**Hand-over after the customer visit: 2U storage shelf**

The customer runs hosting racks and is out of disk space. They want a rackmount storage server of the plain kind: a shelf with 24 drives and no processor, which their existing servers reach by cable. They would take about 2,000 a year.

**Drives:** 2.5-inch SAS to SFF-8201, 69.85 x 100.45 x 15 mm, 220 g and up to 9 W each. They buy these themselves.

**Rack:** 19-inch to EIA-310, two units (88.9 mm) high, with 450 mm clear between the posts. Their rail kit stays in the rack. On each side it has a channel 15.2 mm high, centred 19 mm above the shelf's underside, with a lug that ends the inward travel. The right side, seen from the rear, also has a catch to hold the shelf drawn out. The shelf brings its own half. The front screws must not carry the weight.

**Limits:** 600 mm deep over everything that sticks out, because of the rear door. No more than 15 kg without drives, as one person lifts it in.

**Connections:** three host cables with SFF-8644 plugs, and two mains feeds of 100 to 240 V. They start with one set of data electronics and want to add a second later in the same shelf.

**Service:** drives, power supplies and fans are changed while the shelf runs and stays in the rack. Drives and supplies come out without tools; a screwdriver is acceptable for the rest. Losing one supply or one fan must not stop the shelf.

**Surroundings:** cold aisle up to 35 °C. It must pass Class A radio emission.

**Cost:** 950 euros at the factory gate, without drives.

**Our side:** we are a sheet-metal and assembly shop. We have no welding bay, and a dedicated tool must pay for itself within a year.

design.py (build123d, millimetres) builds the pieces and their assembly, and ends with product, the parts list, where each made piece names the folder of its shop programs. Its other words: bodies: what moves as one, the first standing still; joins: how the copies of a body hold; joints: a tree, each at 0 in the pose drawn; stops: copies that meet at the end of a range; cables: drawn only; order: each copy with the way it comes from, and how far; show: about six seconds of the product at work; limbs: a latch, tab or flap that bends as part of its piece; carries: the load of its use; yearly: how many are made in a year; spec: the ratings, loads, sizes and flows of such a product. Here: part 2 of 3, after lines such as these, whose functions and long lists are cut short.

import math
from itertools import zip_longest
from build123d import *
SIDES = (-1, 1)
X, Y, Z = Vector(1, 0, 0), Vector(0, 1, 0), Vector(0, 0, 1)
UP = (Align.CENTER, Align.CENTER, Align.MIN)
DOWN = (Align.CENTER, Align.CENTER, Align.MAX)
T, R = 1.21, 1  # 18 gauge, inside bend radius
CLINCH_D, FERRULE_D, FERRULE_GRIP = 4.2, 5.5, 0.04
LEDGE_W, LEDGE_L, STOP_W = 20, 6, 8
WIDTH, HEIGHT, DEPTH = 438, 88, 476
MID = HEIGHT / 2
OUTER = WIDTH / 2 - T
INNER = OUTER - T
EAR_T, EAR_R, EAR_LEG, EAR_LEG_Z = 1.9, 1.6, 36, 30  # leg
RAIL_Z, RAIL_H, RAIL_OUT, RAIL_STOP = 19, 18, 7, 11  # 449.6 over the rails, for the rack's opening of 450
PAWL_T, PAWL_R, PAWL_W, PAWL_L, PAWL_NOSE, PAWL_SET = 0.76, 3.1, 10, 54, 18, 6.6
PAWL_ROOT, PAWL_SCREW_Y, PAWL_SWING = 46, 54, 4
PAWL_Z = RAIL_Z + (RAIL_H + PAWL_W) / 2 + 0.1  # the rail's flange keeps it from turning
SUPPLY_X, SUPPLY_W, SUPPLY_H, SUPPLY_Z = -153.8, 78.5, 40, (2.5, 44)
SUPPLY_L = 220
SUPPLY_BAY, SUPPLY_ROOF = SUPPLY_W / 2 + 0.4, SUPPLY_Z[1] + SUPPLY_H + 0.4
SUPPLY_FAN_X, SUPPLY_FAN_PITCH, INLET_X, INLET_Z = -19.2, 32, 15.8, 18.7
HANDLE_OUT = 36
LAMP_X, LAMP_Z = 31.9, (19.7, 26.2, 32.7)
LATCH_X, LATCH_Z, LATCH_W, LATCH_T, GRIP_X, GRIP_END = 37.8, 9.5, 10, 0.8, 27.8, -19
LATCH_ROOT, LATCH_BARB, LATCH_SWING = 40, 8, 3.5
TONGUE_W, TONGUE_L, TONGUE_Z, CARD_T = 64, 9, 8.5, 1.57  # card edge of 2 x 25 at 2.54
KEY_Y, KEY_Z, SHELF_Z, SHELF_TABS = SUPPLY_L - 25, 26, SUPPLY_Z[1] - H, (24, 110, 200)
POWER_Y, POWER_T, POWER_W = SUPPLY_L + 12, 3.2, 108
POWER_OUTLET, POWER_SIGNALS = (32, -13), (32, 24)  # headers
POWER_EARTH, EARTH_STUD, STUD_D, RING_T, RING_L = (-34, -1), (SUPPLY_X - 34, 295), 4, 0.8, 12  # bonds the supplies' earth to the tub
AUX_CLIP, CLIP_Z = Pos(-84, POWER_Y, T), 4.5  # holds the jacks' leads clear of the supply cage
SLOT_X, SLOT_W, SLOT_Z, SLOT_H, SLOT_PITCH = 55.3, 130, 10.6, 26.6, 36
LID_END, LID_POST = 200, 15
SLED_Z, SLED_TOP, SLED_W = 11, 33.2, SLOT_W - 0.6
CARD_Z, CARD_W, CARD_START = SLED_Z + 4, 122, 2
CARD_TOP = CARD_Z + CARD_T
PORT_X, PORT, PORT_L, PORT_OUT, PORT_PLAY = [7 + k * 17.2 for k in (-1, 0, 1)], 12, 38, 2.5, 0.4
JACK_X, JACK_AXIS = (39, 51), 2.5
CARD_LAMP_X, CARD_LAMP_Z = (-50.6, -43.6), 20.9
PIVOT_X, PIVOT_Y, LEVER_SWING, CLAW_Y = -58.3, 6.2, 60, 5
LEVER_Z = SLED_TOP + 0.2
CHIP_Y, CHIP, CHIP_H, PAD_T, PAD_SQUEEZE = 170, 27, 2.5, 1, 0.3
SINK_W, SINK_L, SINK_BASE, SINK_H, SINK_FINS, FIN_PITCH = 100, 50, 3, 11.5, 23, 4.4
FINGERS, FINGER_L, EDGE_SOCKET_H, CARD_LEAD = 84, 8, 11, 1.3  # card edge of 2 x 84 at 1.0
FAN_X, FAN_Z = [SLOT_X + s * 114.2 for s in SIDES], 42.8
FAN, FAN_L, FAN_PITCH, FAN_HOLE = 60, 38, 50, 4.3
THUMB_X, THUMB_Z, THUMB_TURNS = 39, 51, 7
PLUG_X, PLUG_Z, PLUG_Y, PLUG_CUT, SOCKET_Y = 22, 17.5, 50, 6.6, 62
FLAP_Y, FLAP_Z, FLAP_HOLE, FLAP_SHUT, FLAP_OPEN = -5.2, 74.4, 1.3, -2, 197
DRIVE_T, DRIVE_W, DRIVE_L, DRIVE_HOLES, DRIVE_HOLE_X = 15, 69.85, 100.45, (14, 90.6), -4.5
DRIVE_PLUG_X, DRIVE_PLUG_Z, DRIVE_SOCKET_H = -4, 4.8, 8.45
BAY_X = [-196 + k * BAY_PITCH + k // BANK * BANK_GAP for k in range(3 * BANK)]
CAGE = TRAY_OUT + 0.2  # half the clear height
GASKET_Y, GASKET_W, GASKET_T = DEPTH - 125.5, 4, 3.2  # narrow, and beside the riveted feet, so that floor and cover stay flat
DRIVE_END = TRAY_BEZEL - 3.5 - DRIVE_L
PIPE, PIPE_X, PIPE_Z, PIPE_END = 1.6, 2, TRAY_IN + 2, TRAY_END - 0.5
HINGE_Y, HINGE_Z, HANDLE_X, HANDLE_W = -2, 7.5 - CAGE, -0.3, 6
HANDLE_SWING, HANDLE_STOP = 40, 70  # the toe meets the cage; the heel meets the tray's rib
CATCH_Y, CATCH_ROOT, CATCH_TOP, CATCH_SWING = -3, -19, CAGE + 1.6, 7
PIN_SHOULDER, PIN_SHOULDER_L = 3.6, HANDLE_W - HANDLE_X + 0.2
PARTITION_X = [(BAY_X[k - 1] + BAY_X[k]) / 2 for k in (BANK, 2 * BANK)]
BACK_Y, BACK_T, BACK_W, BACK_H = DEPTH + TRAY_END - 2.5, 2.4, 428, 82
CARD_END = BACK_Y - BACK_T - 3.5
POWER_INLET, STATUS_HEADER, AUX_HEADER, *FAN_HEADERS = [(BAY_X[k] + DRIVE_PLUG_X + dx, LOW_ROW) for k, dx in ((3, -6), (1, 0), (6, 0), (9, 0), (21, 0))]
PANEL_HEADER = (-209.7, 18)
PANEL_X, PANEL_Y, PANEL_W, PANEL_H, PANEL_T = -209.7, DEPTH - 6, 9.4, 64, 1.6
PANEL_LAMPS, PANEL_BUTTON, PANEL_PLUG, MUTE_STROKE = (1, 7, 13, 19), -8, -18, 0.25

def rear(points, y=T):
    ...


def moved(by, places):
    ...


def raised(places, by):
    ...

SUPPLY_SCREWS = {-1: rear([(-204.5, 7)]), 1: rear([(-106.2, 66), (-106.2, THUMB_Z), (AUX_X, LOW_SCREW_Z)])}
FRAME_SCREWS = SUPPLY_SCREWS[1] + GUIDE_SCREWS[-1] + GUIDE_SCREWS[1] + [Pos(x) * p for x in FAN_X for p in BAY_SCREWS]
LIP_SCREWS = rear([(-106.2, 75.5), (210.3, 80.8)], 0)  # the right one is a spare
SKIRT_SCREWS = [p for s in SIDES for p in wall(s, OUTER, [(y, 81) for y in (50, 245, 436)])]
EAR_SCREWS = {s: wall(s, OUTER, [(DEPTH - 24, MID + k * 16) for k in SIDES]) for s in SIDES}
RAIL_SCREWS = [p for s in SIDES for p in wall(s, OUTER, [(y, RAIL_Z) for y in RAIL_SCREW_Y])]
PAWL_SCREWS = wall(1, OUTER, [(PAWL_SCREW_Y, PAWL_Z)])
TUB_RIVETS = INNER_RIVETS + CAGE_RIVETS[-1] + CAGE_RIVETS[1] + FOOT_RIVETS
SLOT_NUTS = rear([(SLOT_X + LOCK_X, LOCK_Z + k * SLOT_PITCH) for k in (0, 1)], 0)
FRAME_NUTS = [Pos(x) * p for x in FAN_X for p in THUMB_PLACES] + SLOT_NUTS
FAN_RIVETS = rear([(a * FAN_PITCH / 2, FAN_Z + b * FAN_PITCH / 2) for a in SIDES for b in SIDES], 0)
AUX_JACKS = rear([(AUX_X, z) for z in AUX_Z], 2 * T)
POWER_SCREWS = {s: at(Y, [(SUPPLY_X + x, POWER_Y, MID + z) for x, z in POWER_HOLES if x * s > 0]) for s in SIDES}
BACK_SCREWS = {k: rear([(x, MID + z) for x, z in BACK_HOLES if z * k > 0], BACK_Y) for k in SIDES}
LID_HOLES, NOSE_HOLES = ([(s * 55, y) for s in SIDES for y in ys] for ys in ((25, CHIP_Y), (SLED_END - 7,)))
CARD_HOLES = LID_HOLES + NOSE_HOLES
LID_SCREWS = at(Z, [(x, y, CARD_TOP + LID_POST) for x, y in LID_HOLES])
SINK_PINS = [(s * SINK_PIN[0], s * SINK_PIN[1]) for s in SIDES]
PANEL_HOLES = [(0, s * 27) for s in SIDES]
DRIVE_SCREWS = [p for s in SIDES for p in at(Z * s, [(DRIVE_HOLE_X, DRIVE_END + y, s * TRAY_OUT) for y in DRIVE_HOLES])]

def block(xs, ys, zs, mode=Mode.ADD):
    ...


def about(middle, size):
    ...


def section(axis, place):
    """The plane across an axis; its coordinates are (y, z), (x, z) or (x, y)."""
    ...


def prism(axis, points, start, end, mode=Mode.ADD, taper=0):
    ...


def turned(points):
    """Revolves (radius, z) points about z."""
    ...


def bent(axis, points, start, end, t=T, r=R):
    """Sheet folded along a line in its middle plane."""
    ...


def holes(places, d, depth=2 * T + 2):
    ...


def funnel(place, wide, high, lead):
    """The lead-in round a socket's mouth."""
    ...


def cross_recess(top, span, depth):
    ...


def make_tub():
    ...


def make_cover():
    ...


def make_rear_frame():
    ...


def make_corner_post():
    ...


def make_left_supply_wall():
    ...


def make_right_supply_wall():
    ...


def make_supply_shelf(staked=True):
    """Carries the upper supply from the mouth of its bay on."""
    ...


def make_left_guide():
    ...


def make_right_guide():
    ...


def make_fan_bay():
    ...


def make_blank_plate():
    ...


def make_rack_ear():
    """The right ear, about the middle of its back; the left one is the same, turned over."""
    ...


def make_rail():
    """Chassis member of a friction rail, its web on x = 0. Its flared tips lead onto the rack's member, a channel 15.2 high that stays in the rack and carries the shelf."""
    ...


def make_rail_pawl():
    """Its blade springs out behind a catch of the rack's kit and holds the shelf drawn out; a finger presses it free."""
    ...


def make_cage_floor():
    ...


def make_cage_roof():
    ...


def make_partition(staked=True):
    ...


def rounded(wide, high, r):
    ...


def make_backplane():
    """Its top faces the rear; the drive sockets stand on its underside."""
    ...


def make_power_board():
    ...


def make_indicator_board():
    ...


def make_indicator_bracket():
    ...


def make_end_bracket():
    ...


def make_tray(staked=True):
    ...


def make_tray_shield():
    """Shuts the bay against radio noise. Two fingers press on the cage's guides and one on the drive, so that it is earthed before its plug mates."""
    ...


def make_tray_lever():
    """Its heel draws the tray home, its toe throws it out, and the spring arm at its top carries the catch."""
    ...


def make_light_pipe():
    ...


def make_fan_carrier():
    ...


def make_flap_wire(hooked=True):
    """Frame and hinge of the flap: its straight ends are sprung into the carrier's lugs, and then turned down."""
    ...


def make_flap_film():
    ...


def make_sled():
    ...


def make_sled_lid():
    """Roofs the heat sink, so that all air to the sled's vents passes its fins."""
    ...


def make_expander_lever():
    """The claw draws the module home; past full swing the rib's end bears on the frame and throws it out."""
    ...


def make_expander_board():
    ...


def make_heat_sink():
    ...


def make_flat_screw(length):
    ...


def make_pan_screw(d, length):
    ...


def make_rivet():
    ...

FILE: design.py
def make_shoulder_rivet():
    rise = LEVER_Z + T + 0.1 - SLED_TOP
    with BuildPart() as rivet:
        turned([(0, rise + 1), (3.5, rise + 1, 0.6), (3.5, rise), (2, rise), (2, 0), (1.5, 0), (1.5, -T), (2.4, -T), (2.4, -T - 1, 0.6), (0, -T - 1)])
    return rivet.part


def make_snap_rivet():
    with BuildPart() as rivet:
        turned([(0, T + 1.2), (4.8, T + 1.2, 0.8), (4.8, T), (2.1, T), (2.1, -4), (2.7, -4), (1.5, -7), (0, -7)])
    return rivet.part

def make_clinch_nut():
    with BuildPart() as nut:
        turned([(1.5, -0.9), (CLINCH_D / 2, -0.9), (CLINCH_D / 2, 0), (3.15, 0), (3.15, 1.5), (1.5, 1.5)])
    return nut.part


def make_earth_stud():
    with BuildPart() as stud:
        turned([(0, 0), (STUD_D / 2, 0), (STUD_D / 2, 9.5), (STUD_D / 2 - 0.45, 10), (0, 10)])
    return stud.part


def make_earth_ring():
    """Its barrel points to -y."""
    with BuildPart() as ring:
        Cylinder(4.25, RING_T, align=UP)
        block(about(0, 3.4), (4.2 - RING_L, 0), (0, RING_T))
        with Locations(*rear([(0, 2)], 5 - RING_L)):
            Cylinder(2, 5, align=UP)
            Cylinder(2 - RING_T, 5, align=UP, mode=Mode.SUBTRACT)
        holes([Pos()], 4.3)
    return ring.part


def make_earth_nut():
    with BuildPart() as nut:
        with BuildSketch():
            RegularPolygon(3.5, 6, major_radius=False)
        extrude(amount=4.6)
        turned([(0, 0), (5, 0), (5, 0.8), (3.4, 1.5), (0, 1.5)])
        holes([Pos()], STUD_D, 10)
    return nut.part


def make_cable_clip():
    with BuildPart() as clip:
        Box(13, 13, 1.2, align=UP)
        block(about(0, 9), about(0, 6), (0, 2 * CLIP_Z))
        block(about(0, 6.6), about(0, 6), about(CLIP_Z, 6.6), Mode.SUBTRACT)
        block(about(0, 0.8), about(0, 6), (CLIP_Z, 2 * CLIP_Z), Mode.SUBTRACT)
    return clip.part


def make_tube(outer, bore, length):
    with BuildPart() as tube:
        turned([(bore / 2, 0), (outer / 2, 0), (outer / 2, length), (bore / 2, length)])
    return tube.part


def make_ferrule():
    shank = (FERRULE_D + FERRULE_GRIP) / 2
    with BuildPart() as ferrule:
        turned([(1.7, 0), (shank, 0), (shank, T), (4, T), (4, 9), (1.7, 9)])
    return ferrule.part


def make_thumbscrew():
    with BuildPart() as screw:
        turned([(0, -3), (1.5, -3), (1.5, 9), (4.15, 9), (4.15, 4), (5, 4), (5, 13, 1), (3.6, 13), (3.6, 12.2), (3.2, 12.2), (3.2, 13, 0.4), (0, 13)])
        cross_recess(13, 4, 1.8)
    return screw.part


def make_lever_pin():
    with BuildPart() as pin:
        turned([(0, 1.5), (2.6, 1.5, 1.2), (2.6, 0), (PIN_SHOULDER / 2, 0), (PIN_SHOULDER / 2, -PIN_SHOULDER_L), (1.5, -PIN_SHOULDER_L), (1.5, -7.5),
                (1.53, -7.5), (1.53, -13.5), (1.2, -14), (0, -14)])  # the knurl's crests are 3.15 across
    return pin.part


def make_lid_post():
    with BuildPart() as post:
        with BuildSketch():
            RegularPolygon(2.75, 6, major_radius=False)
        extrude(amount=LID_POST)
        Cylinder(1.5, 5, align=DOWN)
        holes([Pos(Z=LID_POST)], 3, 12)
    return post.part

SINK_Z = CARD_T + CHIP_H + PAD_T - PAD_SQUEEZE
PUSH_SPRING = 6


def make_push_pin():
    neck = SINK_Z + SINK_BASE + PUSH_SPRING
    with BuildPart() as pin:
        turned([(0, neck + 1.5), (3, neck + 1.5), (3, neck), (1.5, neck), (1.5, 0), (2, 0), (1, -2.3), (0, -2.3)])
    return pin.part


# Bought: fans, outlet on z = 0

def make_fan_frame(size, length, pitch, hole):
    bore, hub = size - 2.4, size * 0.52
    with BuildPart() as frame:
        with BuildSketch(Plane.XY, Plane.XY.offset(length - 4)):
            RectangleRounded(size, size, 3)
        extrude(amount=4)
        Cylinder(size / 2 - 0.2, length, align=UP)
        Cylinder(bore / 2, length, align=UP, mode=Mode.SUBTRACT)
        Cylinder(hub / 2, 3, align=UP)
        with PolarLocations((bore + hub) / 4, 3, start_angle=235):
            Box((bore - hub) / 2 + 1, 3, 3, align=UP)
        with GridLocations(pitch, pitch, 2, 2):
            Cylinder(hole / 2, length, align=UP, mode=Mode.SUBTRACT)
    return frame.part


def make_fan_rotor(size, length):
    low, high, hub, tip = 3.2, length - 1, size * 0.26, size / 2 - 2
    with BuildPart() as rotor:
        turned([(0, low), (hub, low), (hub, high, 2), (0, high)])
        with Locations((0, 0, (low + high) / 2)), PolarLocations((hub + tip) / 2 - 1.5, 7):
            Box(tip - hub + 1, 1, size * 0.42, rotation=(42, 0, 0))  # flat blades
        with Locations((0, 0, low)):
            Cylinder(tip, high - low, align=UP, mode=Mode.INTERSECT)
    return rotor.part


# Bought: power supply, about the middle of its face's lower edge

SUPPLY_FAN = Pos(SUPPLY_FAN_X, 0, SUPPLY_H / 2)
SUPPLY_LAMPS = rear([(LAMP_X, z) for z in LAMP_Z], 0)


def make_supply_case():
    side, skin = SUPPLY_W / 2, 0.8
    with BuildPart() as case:
        prism("x", [(0, 0), (SUPPLY_L, 0, 1.5), (SUPPLY_L, SUPPLY_H, 1.5), (0, SUPPLY_H)], -side, side)
        block((skin - side, side - skin), (skin, SUPPLY_L - skin), (skin, SUPPLY_H - skin), Mode.SUBTRACT)
        holes(rear([(SUPPLY_FAN_X, SUPPLY_H / 2)], 0), 38, 2 * skin)
        block(about(SUPPLY_FAN_X, 22), (0, skin), (0, SUPPLY_H), Mode.SUBTRACT)
        block((3, side), (0, skin), (SUPPLY_H - 1.6, SUPPLY_H), Mode.SUBTRACT)
        block(about(INLET_X, 20), (0, skin), about(INLET_Z, 27.5), Mode.SUBTRACT)
        block((LATCH_X - LATCH_T / 2 - (LATCH_ROOT - skin) * math.tan(math.radians(LATCH_SWING)) - 0.05, side - skin), (0, skin), (4, 17), Mode.SUBTRACT)
        block((side - skin, side), (LATCH_BARB - 1, LATCH_BARB + 9), about(LATCH_Z, LATCH_W + 1), Mode.SUBTRACT)
        with Locations(*rear([(0, 26)], SUPPLY_L)), GridLocations(24, 24, 3, 1):
            Box(21, 21, 2 * skin, mode=Mode.SUBTRACT)  # air inlet
        for s in SIDES:  # key slots
            block((s * (side - LEDGE_L), s * side), (KEY_Y, SUPPLY_L), about(KEY_Z, STOP_W + 2), Mode.SUBTRACT)
        block((LATCH_X - 1, side), (LATCH_ROOT, LATCH_ROOT + 8), about(LATCH_Z, LATCH_W))  # the latch's root
        block((-35, 35), (55, SUPPLY_L - 10), (0, 14))  # the converter inside
        block(about(0, TONGUE_W), (SUPPLY_L, SUPPLY_L + TONGUE_L), about(TONGUE_Z, CARD_T))
    return case.part


def make_supply_guard():
    reach = SUPPLY_FAN_PITCH / math.sqrt(2)
    with BuildPart() as guard:
        with Locations((0, 0, 1.7)):
            Torus(15.3, 0.7)
            Torus(10, 0.6)
        with Locations((0, 0, 0.7)), PolarLocations((reach + 1.5) / 2, 4, start_angle=45):
            Cylinder(0.65, reach - 6.5, rotation=(0, 90, 0))
        with GridLocations(SUPPLY_FAN_PITCH, SUPPLY_FAN_PITCH, 2, 2):
            Cylinder(3.2, 1.4, align=UP)
        with Locations(*[(-SUPPLY_FAN_PITCH / 2, s * SUPPLY_FAN_PITCH / 2, 1.4) for s in SIDES]):
            add(make_pan_screw(3, 1))
        with Locations(*[(SUPPLY_FAN_PITCH / 2, s * SUPPLY_FAN_PITCH / 2, 1.4) for s in SIDES]):
            Cylinder(2.5, 4.6, align=UP)  # the handle's posts
    return guard.part


def make_supply_handle():
    x, (low, high) = SUPPLY_FAN_X + SUPPLY_FAN_PITCH / 2, about(SUPPLY_H / 2, SUPPLY_FAN_PITCH)
    with BuildPart() as handle:
        with BuildLine():
            FilletPolyline((x, -6, low), (x, -HANDLE_OUT, low), (x, -HANDLE_OUT, high), (x, -6, high), radius=6)
        with BuildSketch(section("y", -6)):
            with Locations((x, low)):
                Circle(2.8)
        sweep()
    return handle.part


def make_supply_inlet():
    """IEC 60320 C14, on its side."""
    with BuildPart() as inlet:
        block(about(0, 24), (-1.5, 0), about(0, 31))
        block(about(0, 20), (0, 17), about(0, 27.5))
        prism("y", [(8.2, -12.2, 1.5), (8.2, 12.2, 1.5), (-3.5, 12.2), (-8.2, 7.5), (-8.2, -7.5), (-3.5, -12.2)], -1.5, 15.5, Mode.SUBTRACT)
    return inlet.part


def make_inlet_pin():
    with BuildPart() as pin:
        block(about(0, 4), (1.5, 15.5), about(0, 2))
    return pin.part


def make_supply_lamp():
    with BuildPart() as lamp:
        turned([(0, 0), (2.8, 0), (2.8, 0.8), (1.7, 0.8), (1.7, 2.2, 1.2), (0, 2.2)])
    return lamp.part


def make_supply_latch():
    low, high = about(LATCH_Z, LATCH_W)
    with BuildPart() as latch:
        bent("z", [(LATCH_X, LATCH_ROOT), (LATCH_X, -4), (GRIP_X, -4), (GRIP_X, GRIP_END)], low, high, LATCH_T)
        prism("z", [(LATCH_X, LATCH_BARB), (SUPPLY_BAY + T, LATCH_BARB), (LATCH_X, LATCH_BARB + 8)], low, high)
    return latch.part


def make_latch_grip():
    with BuildPart() as grip:
        prism("y", [(GRIP_X + x, LATCH_Z + z, r) for x, z, r in rounded(3.8, 13, 1.2)], GRIP_END, -6)
        block(about(GRIP_X, LATCH_T), (GRIP_END, -6), about(LATCH_Z, LATCH_W), Mode.SUBTRACT)
    return grip.part


# Bought: connectors and board parts, standing on z = 0

def make_slot_socket(length, width, high, slot, depth):
    with BuildPart() as socket:
        Box(length, width, high, align=UP)
        with Locations((0, 0, high)):
            Box(*slot, depth, align=DOWN, mode=Mode.SUBTRACT)
        funnel(Plane.XY.offset(high), *slot, 1)
    return socket.part


def make_port_cage():
    """SFF-8644 receptacle, its mouth on y = 0."""
    with BuildPart() as cage:
        block(about(0, PORT), (0, PORT_L), (0, PORT))
        for s in SIDES:  # spring fingers, pressed in by the sled's window; each row as one ridge
            ridge = [(s * (PORT / 2 + out), PORT_OUT + y) for out, y in ((0, -2), (PORT_PLAY, 0), (PORT_PLAY, T), (0, T + 0.7))]
            prism("z", ridge, *about(PORT / 2, 8))
            prism("x", [(y, PORT / 2 + z) for z, y in ridge], *about(0, 8))
        block(about(0, PORT - 0.6), (0, PORT_L - 0.3), (0.3, PORT - 0.3), Mode.SUBTRACT)
    return cage.part


def make_port_insert():
    with BuildPart() as insert:
        block(about(0, PORT - 0.6), (0.5, PORT_L - 0.3), (0.3, PORT - 0.3))
        block(about(0, PORT - 1.2), (0.5, 22), (0.6, PORT - 0.6), Mode.SUBTRACT)
        for z in about(PORT / 2, 4):
            block(about(0, 8.2), (22, 29), about(z, 1.15), Mode.SUBTRACT)  # for the plug's two cards
    return insert.part


def make_board_jack():
    with BuildPart() as jack:
        block(about(0, 6.1), (0, 12.1), (0, 2 * JACK_AXIS))
        with Locations(*rear([(0, JACK_AXIS)], 0)):
            Cylinder(2.5, 2, align=UP)
        holes(rear([(0, JACK_AXIS)], 4), 3.6, 15)
    return jack.part


def make_panel_jack():
    with BuildPart() as jack:
        block(about(0, 9), about(-0.75, 10.5), (-10, 0))
        Cylinder(3, 4.5, align=UP)
        holes([Pos()], 3.6, 18)
    return jack.part


def make_fan_connector(socket):
    """Blind-mate pair about its mating axis y; each half snaps into a square hole."""
    y = SOCKET_Y if socket else PLUG_Y
    with BuildPart() as half:
        block(about(0, PLUG_CUT - 0.2), (y - 6, y + T + 6), about(0, PLUG_CUT - 0.2))
        face, barb = ((y - 9, y), (y + T, y + T + 1.5)) if socket else ((y + T, y + T + 1.5), (y - 1.5, y))
        block(about(0, 9), face, about(0, 9))
        block(about(0, PLUG_CUT + 0.8), barb, about(0, 3))
        if socket:
            block(about(0, PLUG_CUT), (y - 9, y - 3), about(0, PLUG_CUT), Mode.SUBTRACT)
            funnel(section("y", y - 9), PLUG_CUT, PLUG_CUT, 0.8)
    return half.part


def make_lamp():
    with BuildPart() as lamp:
        turned([(0, 0), (1.9, 0), (1.9, 1), (1.5, 1), (1.5, 5.16, 1.45), (0, 5.16)])
    return lamp.part


def make_card_lamp():
    """A lamp in its right-angle holder, which starts on y = 0."""
    high = CARD_LAMP_Z - CARD_TOP
    with BuildPart() as lamp:
        block(about(0, 4.6), (0, 6.4), (0, high + 2.3))
        with Locations((0, 0, high)):
            Sphere(1.5)
    return lamp.part


def make_tact_switch():
    with BuildPart() as switch:
        Box(6, 6, 3.5, align=UP)
        holes([Pos(Z=3.5)], 3.6, 2 * (1 + MUTE_STROKE))
    return switch.part


def make_tact_button():
    with BuildPart() as button:
        turned([(0, 2.5), (1.75, 2.5), (1.75, 7, 0.2), (0, 7)])
    return button.part


def make_slab(wide, long, high):
    with BuildPart() as slab:
        Box(wide, long, high, align=UP)
    return slab.part


def make_drive():
    with BuildPart() as drive:
        block(about(0, DRIVE_T), (DRIVE_END, DRIVE_END + DRIVE_L), about(0, DRIVE_W))
        block((-DRIVE_T / 2, DRIVE_PLUG_X + 2.8), (DRIVE_END, DRIVE_END + 5.2), about(DRIVE_PLUG_Z, 43), Mode.SUBTRACT)
        block(about(DRIVE_PLUG_X, 1.23), (DRIVE_END + 0.3, DRIVE_END + 5.2), about(DRIVE_PLUG_Z, 33.4))
        holes(raised(DRIVE_SCREWS, -4), 3, 7)
    return drive.part


# Places of the modules and boards
BAYS = [Pos(x, DEPTH, MID) for x in BAY_X]
SUPPLIES = [Pos(SUPPLY_X, 0, z) for z in SUPPLY_Z]
FANS = [Pos(x) for x in FAN_X]
RAILS = [Pos(s * OUTER, 0, RAIL_Z) * Rot(Y=90 - 90 * s) for s in SIDES]
PAWL = Pos(OUTER, 0, PAWL_Z)
SLOT = Pos(SLOT_X)
CARD = Pos(SLOT_X, 0, CARD_Z)
FACING_REAR = Rot(X=90)
BACKPLANE = Pos(0, BACK_Y, MID) * FACING_REAR
POWER_BOARD = Pos(SUPPLY_X, POWER_Y + POWER_T, MID) * FACING_REAR
PANEL = Pos(PANEL_X, PANEL_Y - PANEL_T, MID) * Rot(X=-90) * Rot(Z=180)
MUTE = PANEL * Pos(0, PANEL_BUTTON, PANEL_T)
FLAPS = [Pos(x, FLAP_Y, FLAP_Z) for x in FAN_X]
DRIVE_SOCKETS = [(x + DRIVE_PLUG_X, DRIVE_PLUG_Z) for x in BAY_X]
EDGE_SOCKETS = [(SLOT_X, CARD_Z + CARD_T / 2 + k * SLOT_PITCH - MID) for k in (0, 1)]
SUPPLY_SOCKETS = [(0, z + TONGUE_Z - MID) for z in SUPPLY_Z]
LEAD_FUSES = [POWER_BOARD * Pos(POWER_OUTLET) * Pos(10, 4.2 * k - 10.5) * Rot(X=180) for k in range(6)]  # a shorted lead is fed from both its ends
LEAD_FUSES += [BACKPLANE * Pos(POWER_INLET) * Pos(4.2 * k - 10.5, 9, BACK_T) * Rot(Z=90) for k in range(6)]
FAN_FUSES = [BACKPLANE * Pos(header) * Pos(0, 9, BACK_T) * Rot(Z=90) for header in FAN_HEADERS]
THUMBSCREWS = FRAME_NUTS[:5]

if __name__ == "__main__":
    flat_screw, board_screw, side_screw = make_flat_screw(5), make_pan_screw(3, 5), make_pan_screw(4, 6)
    tray, tray_lever, pipe, pin, rivet = make_tray(), make_tray_lever(), make_light_pipe(), make_lever_pin(), make_rivet()
    drive_socket = make_slot_socket(41.5, 4.6, DRIVE_SOCKET_H, (33.7, 1.5), 5)
    lamp = make_supply_lamp()

    def copies(places, piece):
        return [place * piece for place in places]

    assembly = Compound(children=[
        Location() * make_tub(),  # Tub-1
        Location() * make_cover(),  # Cover-1
        Location() * make_rear_frame(),  # Rear frame-1
        Location() * make_corner_post(),  # Corner post-1
        Location() * make_left_supply_wall(),  # Left supply wall-1
        Location() * make_right_supply_wall(),  # Right supply wall-1
        Pos(SUPPLY_X, 0, SHELF_Z) * Rot(Y=90) * make_supply_shelf(),  # Supply shelf-1
        Location() * make_left_guide(),  # Left guide-1
        Location() * make_right_guide(),  # Right guide-1
        *copies(FANS, make_fan_bay()),  # Fan bay
        Location() * make_blank_plate(),  # Blank plate-1
        *copies([Pos(0, DEPTH, MID) * Rot(Y=turn) for turn in (180, 0)], make_rack_ear()),  # Rack ear
        *copies(RAILS, make_rail()),  # Rail
        PAWL * make_rail_pawl(),  # Rail pawl-1
        *copies(raised(TUB_RIVETS, T), rivet),  # Rivet
        *copies(raised(FRAME_SCREWS + SUPPLY_SCREWS[-1], T), flat_screw),  # Frame screw
        *copies(raised(LIP_SCREWS[:1] + SKIRT_SCREWS, T), flat_screw),  # Cover screw
        *copies(raised(SLOT_NUTS[1:], T), flat_screw),  # Blank screw
        *copies(raised(EAR_SCREWS[-1] + EAR_SCREWS[1], EAR_T), side_screw),  # Ear screw
        *copies(raised(RAIL_SCREWS, T) + raised(PAWL_SCREWS, PAWL_T), make_pan_screw(4, 5)),  # Rail screw
        *copies([p * Pos(Z=-T) * Rot(X=180) for p in FRAME_NUTS], make_clinch_nut()),  # Clinch nut
        *copies(AUX_JACKS, make_panel_jack()),  # Aux jack
        *copies(raised(AUX_JACKS, T), make_tube(8.4, 6, 2)),  # Aux jack nut
        AUX_CLIP * make_cable_clip(),  # Cable clip-1
        Pos(EARTH_STUD) * make_earth_stud(),  # Earth stud-1
        Pos(*EARTH_STUD, T) * make_earth_ring(),  # Earth ring terminal-1
        Pos(*EARTH_STUD, T + RING_T) * make_earth_nut(),  # Earth nut-1

        Location() * make_cage_floor(),  # Cage floor-1
        Location() * make_cage_roof(),  # Cage roof-1
        *copies([Pos(x, DEPTH, MID) for x in PARTITION_X], make_partition()),  # Partition
        *copies([Pos(0, GASKET_Y, MID) * Rot(Y=90 - 90 * k) * Pos(Z=CAGE + T) for k in SIDES], make_slab(2 * (INNER - R), GASKET_W, GASKET_T)),  # Cage gasket
        BACKPLANE * make_backplane(),  # Backplane-1
        *copies([BACKPLANE * Pos(p) * Rot(X=180) * Rot(Z=90) for p in DRIVE_SOCKETS], drive_socket),  # Drive socket
        *copies([BACKPLANE * Pos(*p, BACK_T) for p in EDGE_SOCKETS], make_slot_socket(FINGERS + 8, 7.4, EDGE_SOCKET_H, (FINGERS + 1.6, 1.8), 8)),  # Expander socket
        *copies(raised(BACK_SCREWS[-1] + BACK_SCREWS[1], BACK_T), board_screw),  # Backplane screw
        POWER_BOARD * make_power_board(),  # Power board-1
        *copies([POWER_BOARD * Pos(*p, POWER_T) for p in SUPPLY_SOCKETS], make_slot_socket(TONGUE_W + 6, 9, POWER_Y - SUPPLY_L - 0.5, (TONGUE_W + 0.5, 1.8), 9.5)),  # Supply socket
        *copies(raised(POWER_SCREWS[-1] + POWER_SCREWS[1], POWER_T), make_pan_screw(3, 6)),  # Power board screw
        *copies(LEAD_FUSES, make_slab(6.1, 2.7, 2.7)),  # Lead fuse
        *copies(FAN_FUSES, make_slab(6.1, 2.7, 2.7)),  # Fan fuse
        Location() * make_indicator_bracket(),  # Indicator bracket-1
        Location() * make_end_bracket(),  # End bracket-1
        PANEL * make_indicator_board(),  # Indicator board-1
        *copies([PANEL * Pos(0, y, PANEL_T) for y in PANEL_LAMPS], make_lamp()),  # Panel lamp
        MUTE * make_tact_switch(),  # Mute switch-1
        MUTE * make_tact_button(),  # Mute button-1
        *copies(rear([(PANEL_X, MID + z) for _, z in PANEL_HOLES], DEPTH), make_tube(CLINCH_D, 3, DEPTH - PANEL_Y)),  # Indicator standoff
        *copies([PANEL * Pos(p) * Rot(X=180) for p in PANEL_HOLES], board_screw),  # Indicator screw

        *copies(BAYS, tray),  # Tray
        *copies(BAYS, make_tray_shield()),  # Tray shield
        *copies(BAYS, tray_lever),  # Tray lever
        *copies([bay * Pos(-PIN_SHOULDER_L, HINGE_Y, HINGE_Z) * Rot(Y=-90) for bay in BAYS], pin),  # Lever pin
        *copies([bay * Pos(PIPE_X, 0, s * PIPE_Z) * Rot(Y=90) for bay in BAYS for s in SIDES], pipe),  # Light pipe
        BAYS[0] * make_drive(),  # Drive-1
        *copies(moved(BAYS[0], DRIVE_SCREWS), make_flat_screw(7)),  # Drive screw

        *copies(FANS, make_fan_carrier()),  # Fan carrier

        *copies([fan * Pos(Z=FAN_Z) * Rot(X=-90) for fan in FANS], make_fan_frame(FAN, FAN_L, FAN_PITCH, FAN_HOLE)),  # Fan frame
        *copies([fan * Pos(Z=FAN_Z) * Rot(X=-90) for fan in FANS], make_fan_rotor(FAN, FAN_L)),  # Fan rotor
        *copies([fan * p for fan in FANS for p in FAN_RIVETS], make_snap_rivet()),  # Fan rivet
        *copies([fan * Pos(PLUG_X, 0, PLUG_Z) for fan in FANS], make_fan_connector(False)),  # Fan plug
        *copies([fan * Pos(PLUG_X, 0, PLUG_Z) for fan in FANS], make_fan_connector(True)),  # Fan socket
        *copies(FLAPS, make_flap_wire()),  # Flap wire
        *copies(FLAPS, make_flap_film()),  # Flap film

        *copies(THUMBSCREWS, make_ferrule()),  # Ferrule
        *copies(THUMBSCREWS, make_thumbscrew()),  # Thumbscrew

        SLOT * make_sled(),  # Sled-1
        SLOT * make_expander_lever(),  # Expander lever-1
        SLOT * Pos(PIVOT_X, PIVOT_Y, SLED_TOP) * make_shoulder_rivet(),  # Lever rivet-1
        *copies([SLOT * Pos(*p, SLED_Z) for p in CARD_HOLES], make_tube(CLINCH_D, 3, CARD_Z - SLED_Z)),  # Sled standoff
        CARD * make_expander_board(),  # Expander board-1
        *copies([CARD * Pos(*p, CARD_T) for p in NOSE_HOLES], board_screw),  # Expander screw
        *copies([CARD * Pos(*p, CARD_T) for p in LID_HOLES], make_lid_post()),  # Lid post
        SLOT * make_sled_lid(),  # Sled lid-1
        *copies(moved(SLOT, raised(LID_SCREWS, T)), flat_screw),  # Lid screw
        *copies([CARD * Pos(x, -PORT_OUT, CARD_T) for x in PORT_X], make_port_cage()),  # Port cage
        *copies([CARD * Pos(x, -PORT_OUT, CARD_T) for x in PORT_X], make_port_insert()),  # Port insert
        *copies([CARD * Pos(x, CARD_START, CARD_T) for x in JACK_X], make_board_jack()),  # Console jack
        *copies([CARD * Pos(x, CARD_START + 1, CARD_T) for x in CARD_LAMP_X], make_card_lamp()),  # Card lamp
        CARD * Pos(0, CHIP_Y, CARD_T) * make_slab(CHIP, CHIP, CHIP_H),  # Expander chip-1
        CARD * Pos(0, CHIP_Y, CARD_T + CHIP_H) * make_slab(CHIP - 2, CHIP - 2, PAD_T),  # Thermal pad-1
        CARD * Pos(0, CHIP_Y, SINK_Z) * make_heat_sink(),  # Heat sink-1
        *copies([CARD * Pos(x, CHIP_Y + y) for x, y in SINK_PINS], make_push_pin()),  # Push pin
        *copies([CARD * Pos(x, CHIP_Y + y, SINK_Z + SINK_BASE) for x, y in SINK_PINS], make_tube(4.6, 3.6, PUSH_SPRING)),  # Push pin spring

        *copies(SUPPLIES, make_supply_case()),  # Supply case
        *copies([s * SUPPLY_FAN * Pos(Y=0.8) * Rot(X=-90) for s in SUPPLIES], make_fan_frame(38.4, 28, SUPPLY_FAN_PITCH, 3)),  # Supply fan
        *copies([s * SUPPLY_FAN * Pos(Y=0.8) * Rot(X=-90) for s in SUPPLIES], make_fan_rotor(38.4, 28)),  # Supply rotor
        *copies([s * SUPPLY_FAN * FACING_REAR for s in SUPPLIES], make_supply_guard()),  # Supply guard
        *copies(SUPPLIES, make_supply_handle()),  # Supply handle
        *copies([s * Pos(INLET_X, 0, INLET_Z) for s in SUPPLIES], make_supply_inlet()),  # Supply inlet
        *copies([s * Pos(INLET_X + x, 0, INLET_Z + z) for s in SUPPLIES for x, z in ((-2, 0), (2, -7), (2, 7))], make_inlet_pin()),  # Inlet pin
        *copies([s * p for s in SUPPLIES for p in SUPPLY_LAMPS[1:]], lamp),  # Green lamp
        *copies([s * SUPPLY_LAMPS[0] for s in SUPPLIES], lamp),  # Amber lamp
        *copies(SUPPLIES, make_supply_latch()),  # Supply latch
        *copies(SUPPLIES, make_latch_grip()),  # Latch grip
    ])


def made(name, material="galvanised steel DX51D", finish="zinc steel", **more):
    return {name: {"folder": name.lower().replace(" ", "_"), "material": material, "finish": finish, **more}}


def bought(name, what, finish=None, material=None, **more):
    return {name: {"bought": what, **({"finish": finish, "material": material} if finish else {}), **more}}


def thread(male, d, top, end, pitch=0.5):
    return [{"male": male, "d": d, "pitch": pitch, "from": [0, 0, top], "to": [0, 0, end]}]


SUPPLY = "hot-swap power supply 100-240 V AC, 12 V 549 W, with fan, fuse, earthed case and C14 inlet"
FAN_UNIT = "axial fan 60 x 60 x 38, 12 V 14 W, 95 m3/h, PWM"
CAPTIVE = "captive panel screw M3, smooth cap with cross recess, self-clinching"
SAS_PORT = "mini-SAS HD receptacle SFF-8644, 1 x 1, with shield fingers"
FLAT_SCREW = "countersunk cross-recess screw M3x{}, small head 5.2 x 1.1"
PUSH_PIN = "heat sink push pin 3 mm with spring, 10 free, 8 N at 6"
STEEL, BLACK = ("zinc steel", "steel"), ("black plastic", "PBT V0")

PIECES = [
    *map(made, ["Tub", "Cover", "Rear frame", "Corner post", "Left supply wall", "Right supply wall", "Left guide", "Right guide", "Fan bay", "Blank plate",
                "Rail", "Cage floor", "Cage roof", "Indicator bracket", "End bracket", "Fan carrier", "Sled", "Sled lid", "Expander lever"]),
    *[made(name, set=True) for name in ("Partition", "Supply shelf")],
    made("Rack ear", "steel DC01", "black paint"),
    made("Flap wire", "stainless spring steel 301", "stainless steel", flexible=True, set=True),
    *[made(name, "stainless spring steel 301", "stainless steel", flexible=True) for name in ("Tray shield", "Rail pawl")],
    made("Flap film", "PC V0", "black plastic", flexible=True),
    made("Tray", "PC-ABS V0", "black plastic", set=True),
    made("Tray lever", "PC-ABS V0", "black plastic"),
    made("Light pipe", "PC", "clear"),
    made("Heat sink", "aluminium 6063-T6", "black anodised aluminium"),
    *[made(name, "FR4", "green") for name in ("Backplane", "Power board", "Indicator board", "Expander board")],
    *[bought(name, FLAT_SCREW.format(5), *STEEL, threads=thread(True, 3, -1.1, -5)) for name in ("Frame screw", "Cover screw", "Blank screw", "Lid screw")],
    bought("Drive screw", FLAT_SCREW.format(7), *STEEL, threads=thread(True, 3, -1.1, -7)),
    *[bought(name, "ISO7045 M3x5") for name in ("Backplane screw", "Indicator screw", "Expander screw")],
    bought("Power board screw", "ISO7045 M3x6"),
    bought("Ear screw", "ISO7045 M4x6"),
    bought("Rail screw", "ISO7045 M4x5"),
    bought("Rivet", "steel blind rivet 3.2 x 6, countersunk 120 deg, zinc steel, grip 0.5 to 3", *STEEL, set=True),
    bought("Lever rivet", "steel shoulder rivet 4 x 1.5, shank 3", *STEEL, set=True),
    bought("Fan rivet", "rubber pull-through fan mount 4.2 x 8", "black rubber", "rubber EPDM"),
    bought("Clinch nut", "CLINCH M3"),
    bought("Earth stud", "STUD M4x10"),
    bought("Earth ring terminal", "bare crimp ring terminal M4, 0.5-1.5 mm2", "tin", "copper, tinned"),
    bought("Earth nut", "serrated flange nut M4, class 8, zinc plated", *STEEL, threads=thread(False, STUD_D, 0, 4.6, 0.7)),
    bought("Cable clip", "self-adhesive nylon cable clip 13 x 13, for a bundle of 6", "white plastic", "PA6"),
    bought("Sled standoff", "STANDOFF M3x4"),
    bought("Indicator standoff", "STANDOFF M3x6"),
    bought("Lid post", "male-female hexagon standoff M3 x 15 + 5, 5.5 across flats, brass", "nickel", "brass", threads=thread(True, 3, 0, -5) + thread(False, 3, LID_POST, LID_POST - 6)),
    bought("Cage gasket", "conductive fabric-over-foam gasket 4 x 3.2, low closure force, self-adhesive, cut to length", "grey rubber", "foam"),
    bought("Lever pin", "steel shoulder pin 3.6 x 6.5, shank 3 with a straight knurl", *STEEL),
    bought("Ferrule", CAPTIVE, "nickel", "steel"),  # its shank is knurled and clinches into the sheet
    bought("Thumbscrew", CAPTIVE, "nickel", "steel", threads=thread(True, 3, 2, -3)),
    bought("Push pin", PUSH_PIN, "black plastic", "PA6", flexible=True),
    bought("Push pin spring", PUSH_PIN, "stainless steel", "spring steel"),
    bought("Aux jack", "audio jack socket 3.5 mm, stereo, panel, round nut", *BLACK, threads=thread(True, 6, 0, 4.5)),
    bought("Aux jack nut", "audio jack socket 3.5 mm, stereo, panel, round nut", "nickel", "brass", threads=thread(False, 6, 0, 2)),
    bought("Console jack", "through-hole jack socket 3.5 mm, 3 poles, body 6.1 x 12.1 x 5", *BLACK),
    bought("Card lamp", "right-angle board lamp, 3 mm LED in its holder", *BLACK),
    bought("Panel lamp", "indicator LED, 3 mm dome, 20 mA, leads cropped", "clear", "PC"),
    *[bought(name, "tact switch 6 x 6 x 7", *BLACK) for name in ("Mute switch", "Mute button")],
    bought("Drive socket", "SAS drive receptacle SFF-8680, 29 pins, vertical", *BLACK),
    bought("Expander socket", "card edge socket 2 x 84, 1.0 mm pitch, with lead-in and two hold-downs", *BLACK),
    bought("Supply socket", "power card edge socket 2 x 25, 2.54 mm pitch", *BLACK),
    *[bought(name, f"surface-mount fuse {amps} A, 6.1 x 2.7 x 2.7, breaks 300 A at 32 V DC", "white plastic", "FR4") for name, amps in (("Lead fuse", 7), ("Fan fuse", 3))],
    bought("Fan plug", "blind-mate panel plug, 4 pins, snap-in", *BLACK),
    bought("Fan socket", "blind-mate panel socket, 4 pins, snap-in", *BLACK),
    bought("Port cage", SAS_PORT, "nickel", "nickel silver"),
    bought("Port insert", SAS_PORT, *BLACK),
    bought("Expander chip", "SAS expander chip, 36 lanes, 12 Gb/s, BGA-676, 12 W", "black plastic", "FR4", grams=6),
    bought("Thermal pad", "thermal pad 25 x 25 x 1, 6 W/mK", "grey rubber", "silicone"),
    bought("Fan frame", FAN_UNIT, *BLACK, grams=75),
    bought("Fan rotor", FAN_UNIT, *BLACK, grams=55),
    bought("Supply case", SUPPLY, *STEEL, grams=850),
    *[bought(name, SUPPLY, *BLACK) for name in ("Supply fan", "Supply rotor", "Supply inlet")],
    *[bought(name, SUPPLY, "chrome", "steel") for name in ("Supply guard", "Inlet pin")],
    bought("Supply handle", SUPPLY, "black paint", "steel"),
    bought("Green lamp", SUPPLY, "#14502f plastic", "PC"),
    bought("Amber lamp", SUPPLY, "#6b4a14 plastic", "PC"),
    bought("Supply latch", SUPPLY, "stainless steel", "stainless spring steel 301", flexible=True),
    bought("Latch grip", SUPPLY, "#4c9a3c plastic", "PVC"),
    bought("Drive", "2.5-inch SAS drive, 15 mm, SFF-8201", "aluminium", "aluminium", grams=220,
           threads=[{"male": False, "d": 3, "pitch": 0.5, "from": list(a.position), "to": list(b.position)} for a, b in zip(raised(DRIVE_SCREWS, -4), raised(DRIVE_SCREWS, -7.5))]),
]


def named(name, first, last=None):
    return [f"{name}-{k}" for k in range(first, (last or first) + 1)]


def share(name, unit, each):
    """The copies that belong to one of several like units, counted from 1."""
    return named(name, (unit - 1) * each + 1, unit * each)


def put(names, way=None, travel=20):
    return {"put": [names] if isinstance(names, str) else names, **({"from": list(way), "travel": travel} if way else {})}


def drive_in(name, places, first=1):
    """A step for each way from which these fasteners come."""
    ways = {}
    for k, place in enumerate(places, first):
        ways.setdefault(tuple(round(v) for v in Plane(place).z_dir), []).append(f"{name}-{k}")
    return [put(names, way, 12) for way, names in ways.items()]


def group(name, *steps):
    return {"group": name, "steps": list(steps)}


def joint(name, kind, on, at, axis, span=None, **more):
    return {"name": name, "type": kind, "on": on, "moves": name, "at": list(at), "axis": list(axis), **({"range": span} if span else {}), **more}


BODIES, JOINS, JOINTS, STOPS, LIMBS, CABLES = {"chassis": []}, [], [], [], [], []
MODULES, UNSCREWED = [], 360 * THUMB_TURNS


def stop(name, value, *between):
    STOPS.append({"joint": name, "at": value, "between": list(between)})


def thumbscrew(k):
    """Adds a thumbscrew's joint in its clinch nut, and gives the condition for what it holds."""
    name = f"thumbscrew {k}"
    BODIES[name] = [f"Thumbscrew-{k}"]
    JOINTS.append(joint(name, "screw", "chassis", THUMBSCREWS[k - 1].position, -Y, [0, UNSCREWED], pitch=0.5, comes_out=True))
    stop(name, 0, f"Thumbscrew-{k}", f"Ferrule-{k}")
    return {name: UNSCREWED}


for n, bay in enumerate(BAYS, 1):
    tray, lever, catch = f"tray {n}", f"lever {n}", f"catch {n}"
    body, handle, pin, pipes = f"Tray-{n}", f"Tray lever-{n}", f"Lever pin-{n}", share("Light pipe", n, 2)
    shield = f"Tray shield-{n}"
    load = ["Drive-1", *named("Drive screw", 1, 4)] if n == 1 else []
    BODIES |= {tray: [body, shield, pin, *pipes, *load], lever: [handle]}
    JOINS += [[pin, body, "press"], [body, shield, "stake"], *[[pipe, body, "snap"] for pipe in pipes]]
    JOINTS += [joint(tray, "slide", "chassis", bay.position, Y, [0, 135], comes_out=True, after={lever: HANDLE_SWING}),
               joint(lever, "hinge", tray, bay.position + (0, HINGE_Y, HINGE_Z), -X, [0, HANDLE_SWING], after={catch: CATCH_SWING}, holds_by=[handle, "Cage roof-1"])]
    LIMBS.append({"name": catch, "of": handle, "box": [[-7, CATCH_ROOT + 0.3, 33], [0, 9, 42]], "at": list(bay.position + (HANDLE_X - HANDLE_W / 2, CATCH_ROOT + 0.3, 35.2)), "axis": [-1, 0, 0], "range": [0, CATCH_SWING]})
    stop(tray, 0, body, "Cage floor-1")
    stop(lever, 0, handle, body)
    stop(lever, HANDLE_SWING, handle, "Cage floor-1")  # the lever goes on to HANDLE_STOP while its toe draws the drive 4.5 out of its socket
    MODULES.append(group(tray, put(body), put(shield, X), put(handle, -X), put(pin, -X), put(pipes, X), *([put(load[:1], X), *drive_in("Drive screw", DRIVE_SCREWS)] if load else [])))
MODULES.append(put([f"@{tray['group']}" for tray in MODULES], Y, 140))  # each goes in with its lever open and is drawn home by it

SUPPLY_PARTS = ("Supply case", "Supply fan", "Supply guard", "Supply handle", "Supply inlet", "Amber lamp")
for n, supply in enumerate(SUPPLIES, 1):
    name, latch, rotor = f"supply {n}", f"latch {n}", f"supply rotor {n}"
    BODIES |= {name: [f"{part}-{n}" for part in SUPPLY_PARTS] + share("Inlet pin", n, 3) + share("Green lamp", n, 2),
               latch: [f"Supply latch-{n}", f"Latch grip-{n}"], rotor: [f"Supply rotor-{n}"]}
    JOINTS += [joint(name, "slide", "chassis", supply.position, -Y, [0, SUPPLY_L + 15], comes_out=True, after={latch: LATCH_SWING}),
               joint(latch, "hinge", name, supply.position + (LATCH_X, LATCH_ROOT, LATCH_Z), -Z, [0, LATCH_SWING], flexes=f"Supply latch-{n}"),
               joint(rotor, "hinge", name, (supply * SUPPLY_FAN).position, Y)]
    stop(latch, LATCH_SWING, f"Supply latch-{n}", f"Supply case-{n}")
    stop(name, 0, f"Supply case-{n}", "Right supply wall-1")
    MODULES.append(put(BODIES[name] + BODIES[latch] + BODIES[rotor], -Y, SUPPLY_L + 20))

for n, x in enumerate(FAN_X, 1):
    name, rotor, carrier = f"fan {n}", f"fan rotor {n}", f"Fan carrier-{n}"
    rivets, ferrules = share("Fan rivet", n, 4), share("Ferrule", n, 2)
    BODIES |= {name: [carrier, f"Fan frame-{n}", f"Fan plug-{n}", *rivets, *ferrules], rotor: [f"Fan rotor-{n}"]}
    undone = thumbscrew(2 * n - 1) | thumbscrew(2 * n)
    JOINTS += [joint(name, "slide", "chassis", (x, 0, FAN_Z), -Y, [0, 65], comes_out=True, after=undone), joint(rotor, "hinge", name, (x, 0, FAN_Z), Y)]
    JOINS += [[ferrule, carrier, "press"] for ferrule in ferrules] + [[f"Fan plug-{n}", carrier, "snap"], [f"Fan socket-{n}", f"Fan bay-{n}", "snap"]]
    JOINS += [[rivet, f"Fan frame-{n}", "snap"] for rivet in rivets]
    stop(name, 0, carrier, "Rear frame-1")
    film, frame = f"Flap film-{n}", f"Flap wire-{n}"
    BODIES[f"flap {n}"] = [frame, film]
    JOINTS.append(joint(f"flap {n}", "hinge", name, FLAPS[n - 1].position, -X, [FLAP_SHUT, FLAP_OPEN], holds_by="load"))
    stop(f"flap {n}", FLAP_SHUT, film, rivets[0])
    stop(f"flap {n}", FLAP_OPEN, frame, "Cover-1")  # turned right up by hand; the air lifts it less than 90 degrees
    flap = [group(f"flap {n}", put(film), {"put": [frame], "in_place": "threaded"}), put(f"@flap {n}", -Y)]
    MODULES += [group(name, put(carrier), put(ferrules + share("Thumbscrew", n, 2), -Y), put([f"Fan frame-{n}", f"Fan rotor-{n}"], Z, 70), put(rivets, -Y), put(f"Fan plug-{n}", Y), *flap),
                put(f"@{name}", -Y, 70)]

PORTS, JACKS = named("Port cage", 1, 3) + named("Port insert", 1, 3), named("Console jack", 1, 2) + named("Card lamp", 1, 2)
PUSH_PINS, SLED_POSTS = named("Push pin", 1, 2) + named("Push pin spring", 1, 2), named("Sled standoff", 1, 6)
CARD_SCREWS, LID_POSTS, LID = named("Expander screw", 1, 2), named("Lid post", 1, 4), ["Sled lid-1", *named("Lid screw", 1, 4)]
BODIES |= {"expander": ["Sled-1", "Lever rivet-1", "Expander board-1", "Expander chip-1", "Thermal pad-1", "Heat sink-1", *PORTS, *JACKS, *PUSH_PINS, *SLED_POSTS, *CARD_SCREWS, *LID_POSTS, *LID],
           "expander lever": ["Expander lever-1", "Ferrule-5"]}
undone = thumbscrew(5)
JOINTS += [joint("expander", "slide", "chassis", (SLOT_X, 0, SLED_Z), -Y, [0, CARD_END + 5], comes_out=True, after=undone | {"expander lever": LEVER_SWING}),
           joint("expander lever", "hinge", "expander", (SLOT_X + PIVOT_X, PIVOT_Y, LEVER_Z), -Z, [0, LEVER_SWING], after=undone)]
stop("expander", 0, "Sled-1", "Right guide-1")
for swing in (0, LEVER_SWING):  # the lever goes on to 110 degrees while its rib draws the card 5 out of its socket
    stop("expander lever", swing, "Expander lever-1", "Rear frame-1")

LIMBS.append({"name": "pawl", "of": "Rail pawl-1", "box": [[0, PAWL_ROOT - PAWL_L - 1, -PAWL_W], [RAIL_OUT + 1, PAWL_ROOT, PAWL_W]],
              "at": list((PAWL * Pos(PAWL_T / 2, PAWL_ROOT)).position), "axis": [0, 0, -1], "range": [0, PAWL_SWING]})

PANEL_PARTS = ["Mute switch-1", *named("Panel lamp", 1, len(PANEL_LAMPS))]
BODIES["mute"] = ["Mute button-1"]
JOINTS.append(joint("mute", "slide", "chassis", MUTE.position, -Y, [0, MUTE_STROKE]))

DRIVE_SOCKET_NAMES, EDGE_SOCKET_NAMES = named("Drive socket", 1, len(DRIVE_SOCKETS)), named("Expander socket", 1, 2)
OUTLET_FUSES, BACK_FUSES = named("Lead fuse", 1, 6), named("Lead fuse", 7, 12) + named("Fan fuse", 1, 2)
NUTS, PARTITIONS = named("Clinch nut", 1, len(FRAME_NUTS)), named("Partition", 1, 2)
JOINS += [*[[name, "Backplane-1", "solder"] for name in DRIVE_SOCKET_NAMES + EDGE_SOCKET_NAMES + BACK_FUSES],
          *[[name, "Indicator board-1", "solder"] for name in PANEL_PARTS],
          *[[name, "Power board-1", "solder"] for name in named("Supply socket", 1, 2) + OUTLET_FUSES],
          *[[name, "Expander board-1", "solder"] for name in (*PORTS[:3], *JACKS, "Expander chip-1")],
          *[[name, "Rear frame-1", "press"] for name in NUTS],  # nuts and standoffs clinch: the sheet flows into their undercut
          *[[name, "Sled-1", "press"] for name in SLED_POSTS],
          *[[name, "Indicator bracket-1", "press"] for name in named("Indicator standoff", 1, 2)],
          *[[name, plate, "stake"] for name in PARTITIONS for plate in ("Cage floor-1", "Cage roof-1")],
          *[["Supply shelf-1", f"{hand} supply wall-1", "stake"] for hand in ("Left", "Right")],
          ["Cage gasket-1", "Cage floor-1", "glue"], ["Cage gasket-2", "Cage roof-1", "glue"],
          *[[name, "Expander board-1", "snap"] for name in PUSH_PINS[:2]],
          ["Earth stud-1", "Tub-1", "press"], ["Cable clip-1", "Tub-1", "glue"],
          ["Ferrule-5", "Expander lever-1", "press"], ["Thermal pad-1", "Heat sink-1", "glue"]]


def wire(d, colour, *places, body="chassis"):
    way = [0, math.copysign(1, places[-1].position.Y - places[0].position.Y), 0]
    return {"d": d, "finish": f"{colour} plastic", "through": [[body, list(place.position), way] for place in places]}


def hub_leads(body, hub, angle, length, d, colours):
    """A fan's leads, side by side from its hub to its rim."""
    place = hub * Rot(Y=-angle)
    way = list(Plane(place).x_dir)
    return [{"d": d, "finish": f"{colour} plastic", "through": [[body, list((place * Pos(along, 0, (k - 1.5) * d)).position), way] for along in (0, length)]} for k, colour in enumerate(colours)]


def harness(start, end):
    """The six cores between two 2 x 3 headers, pin to pin."""
    return [wire(1, "grey", start * Pos(dx, dy), end * Pos(dx, dy)) for dx in (-1.27, 1.27) for dy in (-2.54, 0, 2.54)]


CABLES += [wire(2.3, colour, POWER_BOARD * Pos(POWER_OUTLET) * Pos(row, 4.2 * k - 10.5), BACKPLANE * Pos(POWER_INLET) * Pos(4.2 * k - 10.5, -row, BACK_T))
           for colour, row in (("yellow", 2.75), ("black", -2.75)) for k in range(6)]

CABLES += harness(POWER_BOARD * Pos(POWER_SIGNALS), BACKPLANE * Pos(*STATUS_HEADER, BACK_T) * Rot(X=180))
CABLES += harness(PANEL * Pos(0, PANEL_PLUG), BACKPLANE * Pos(PANEL_HEADER))
CABLES += [wire(1, colour, jack * Pos(0, 2.54 * k, -10), AUX_CLIP * Pos(dx / 2, 0, CLIP_Z + 1.2 * k), BACKPLANE * Pos(AUX_HEADER) * Pos(dx, 2.54 * k, BACK_T))
           for jack, dx in zip(AUX_JACKS, (1.27, -1.27)) for k, colour in ((-1, "black"), (0, "white"), (1, "red"))]
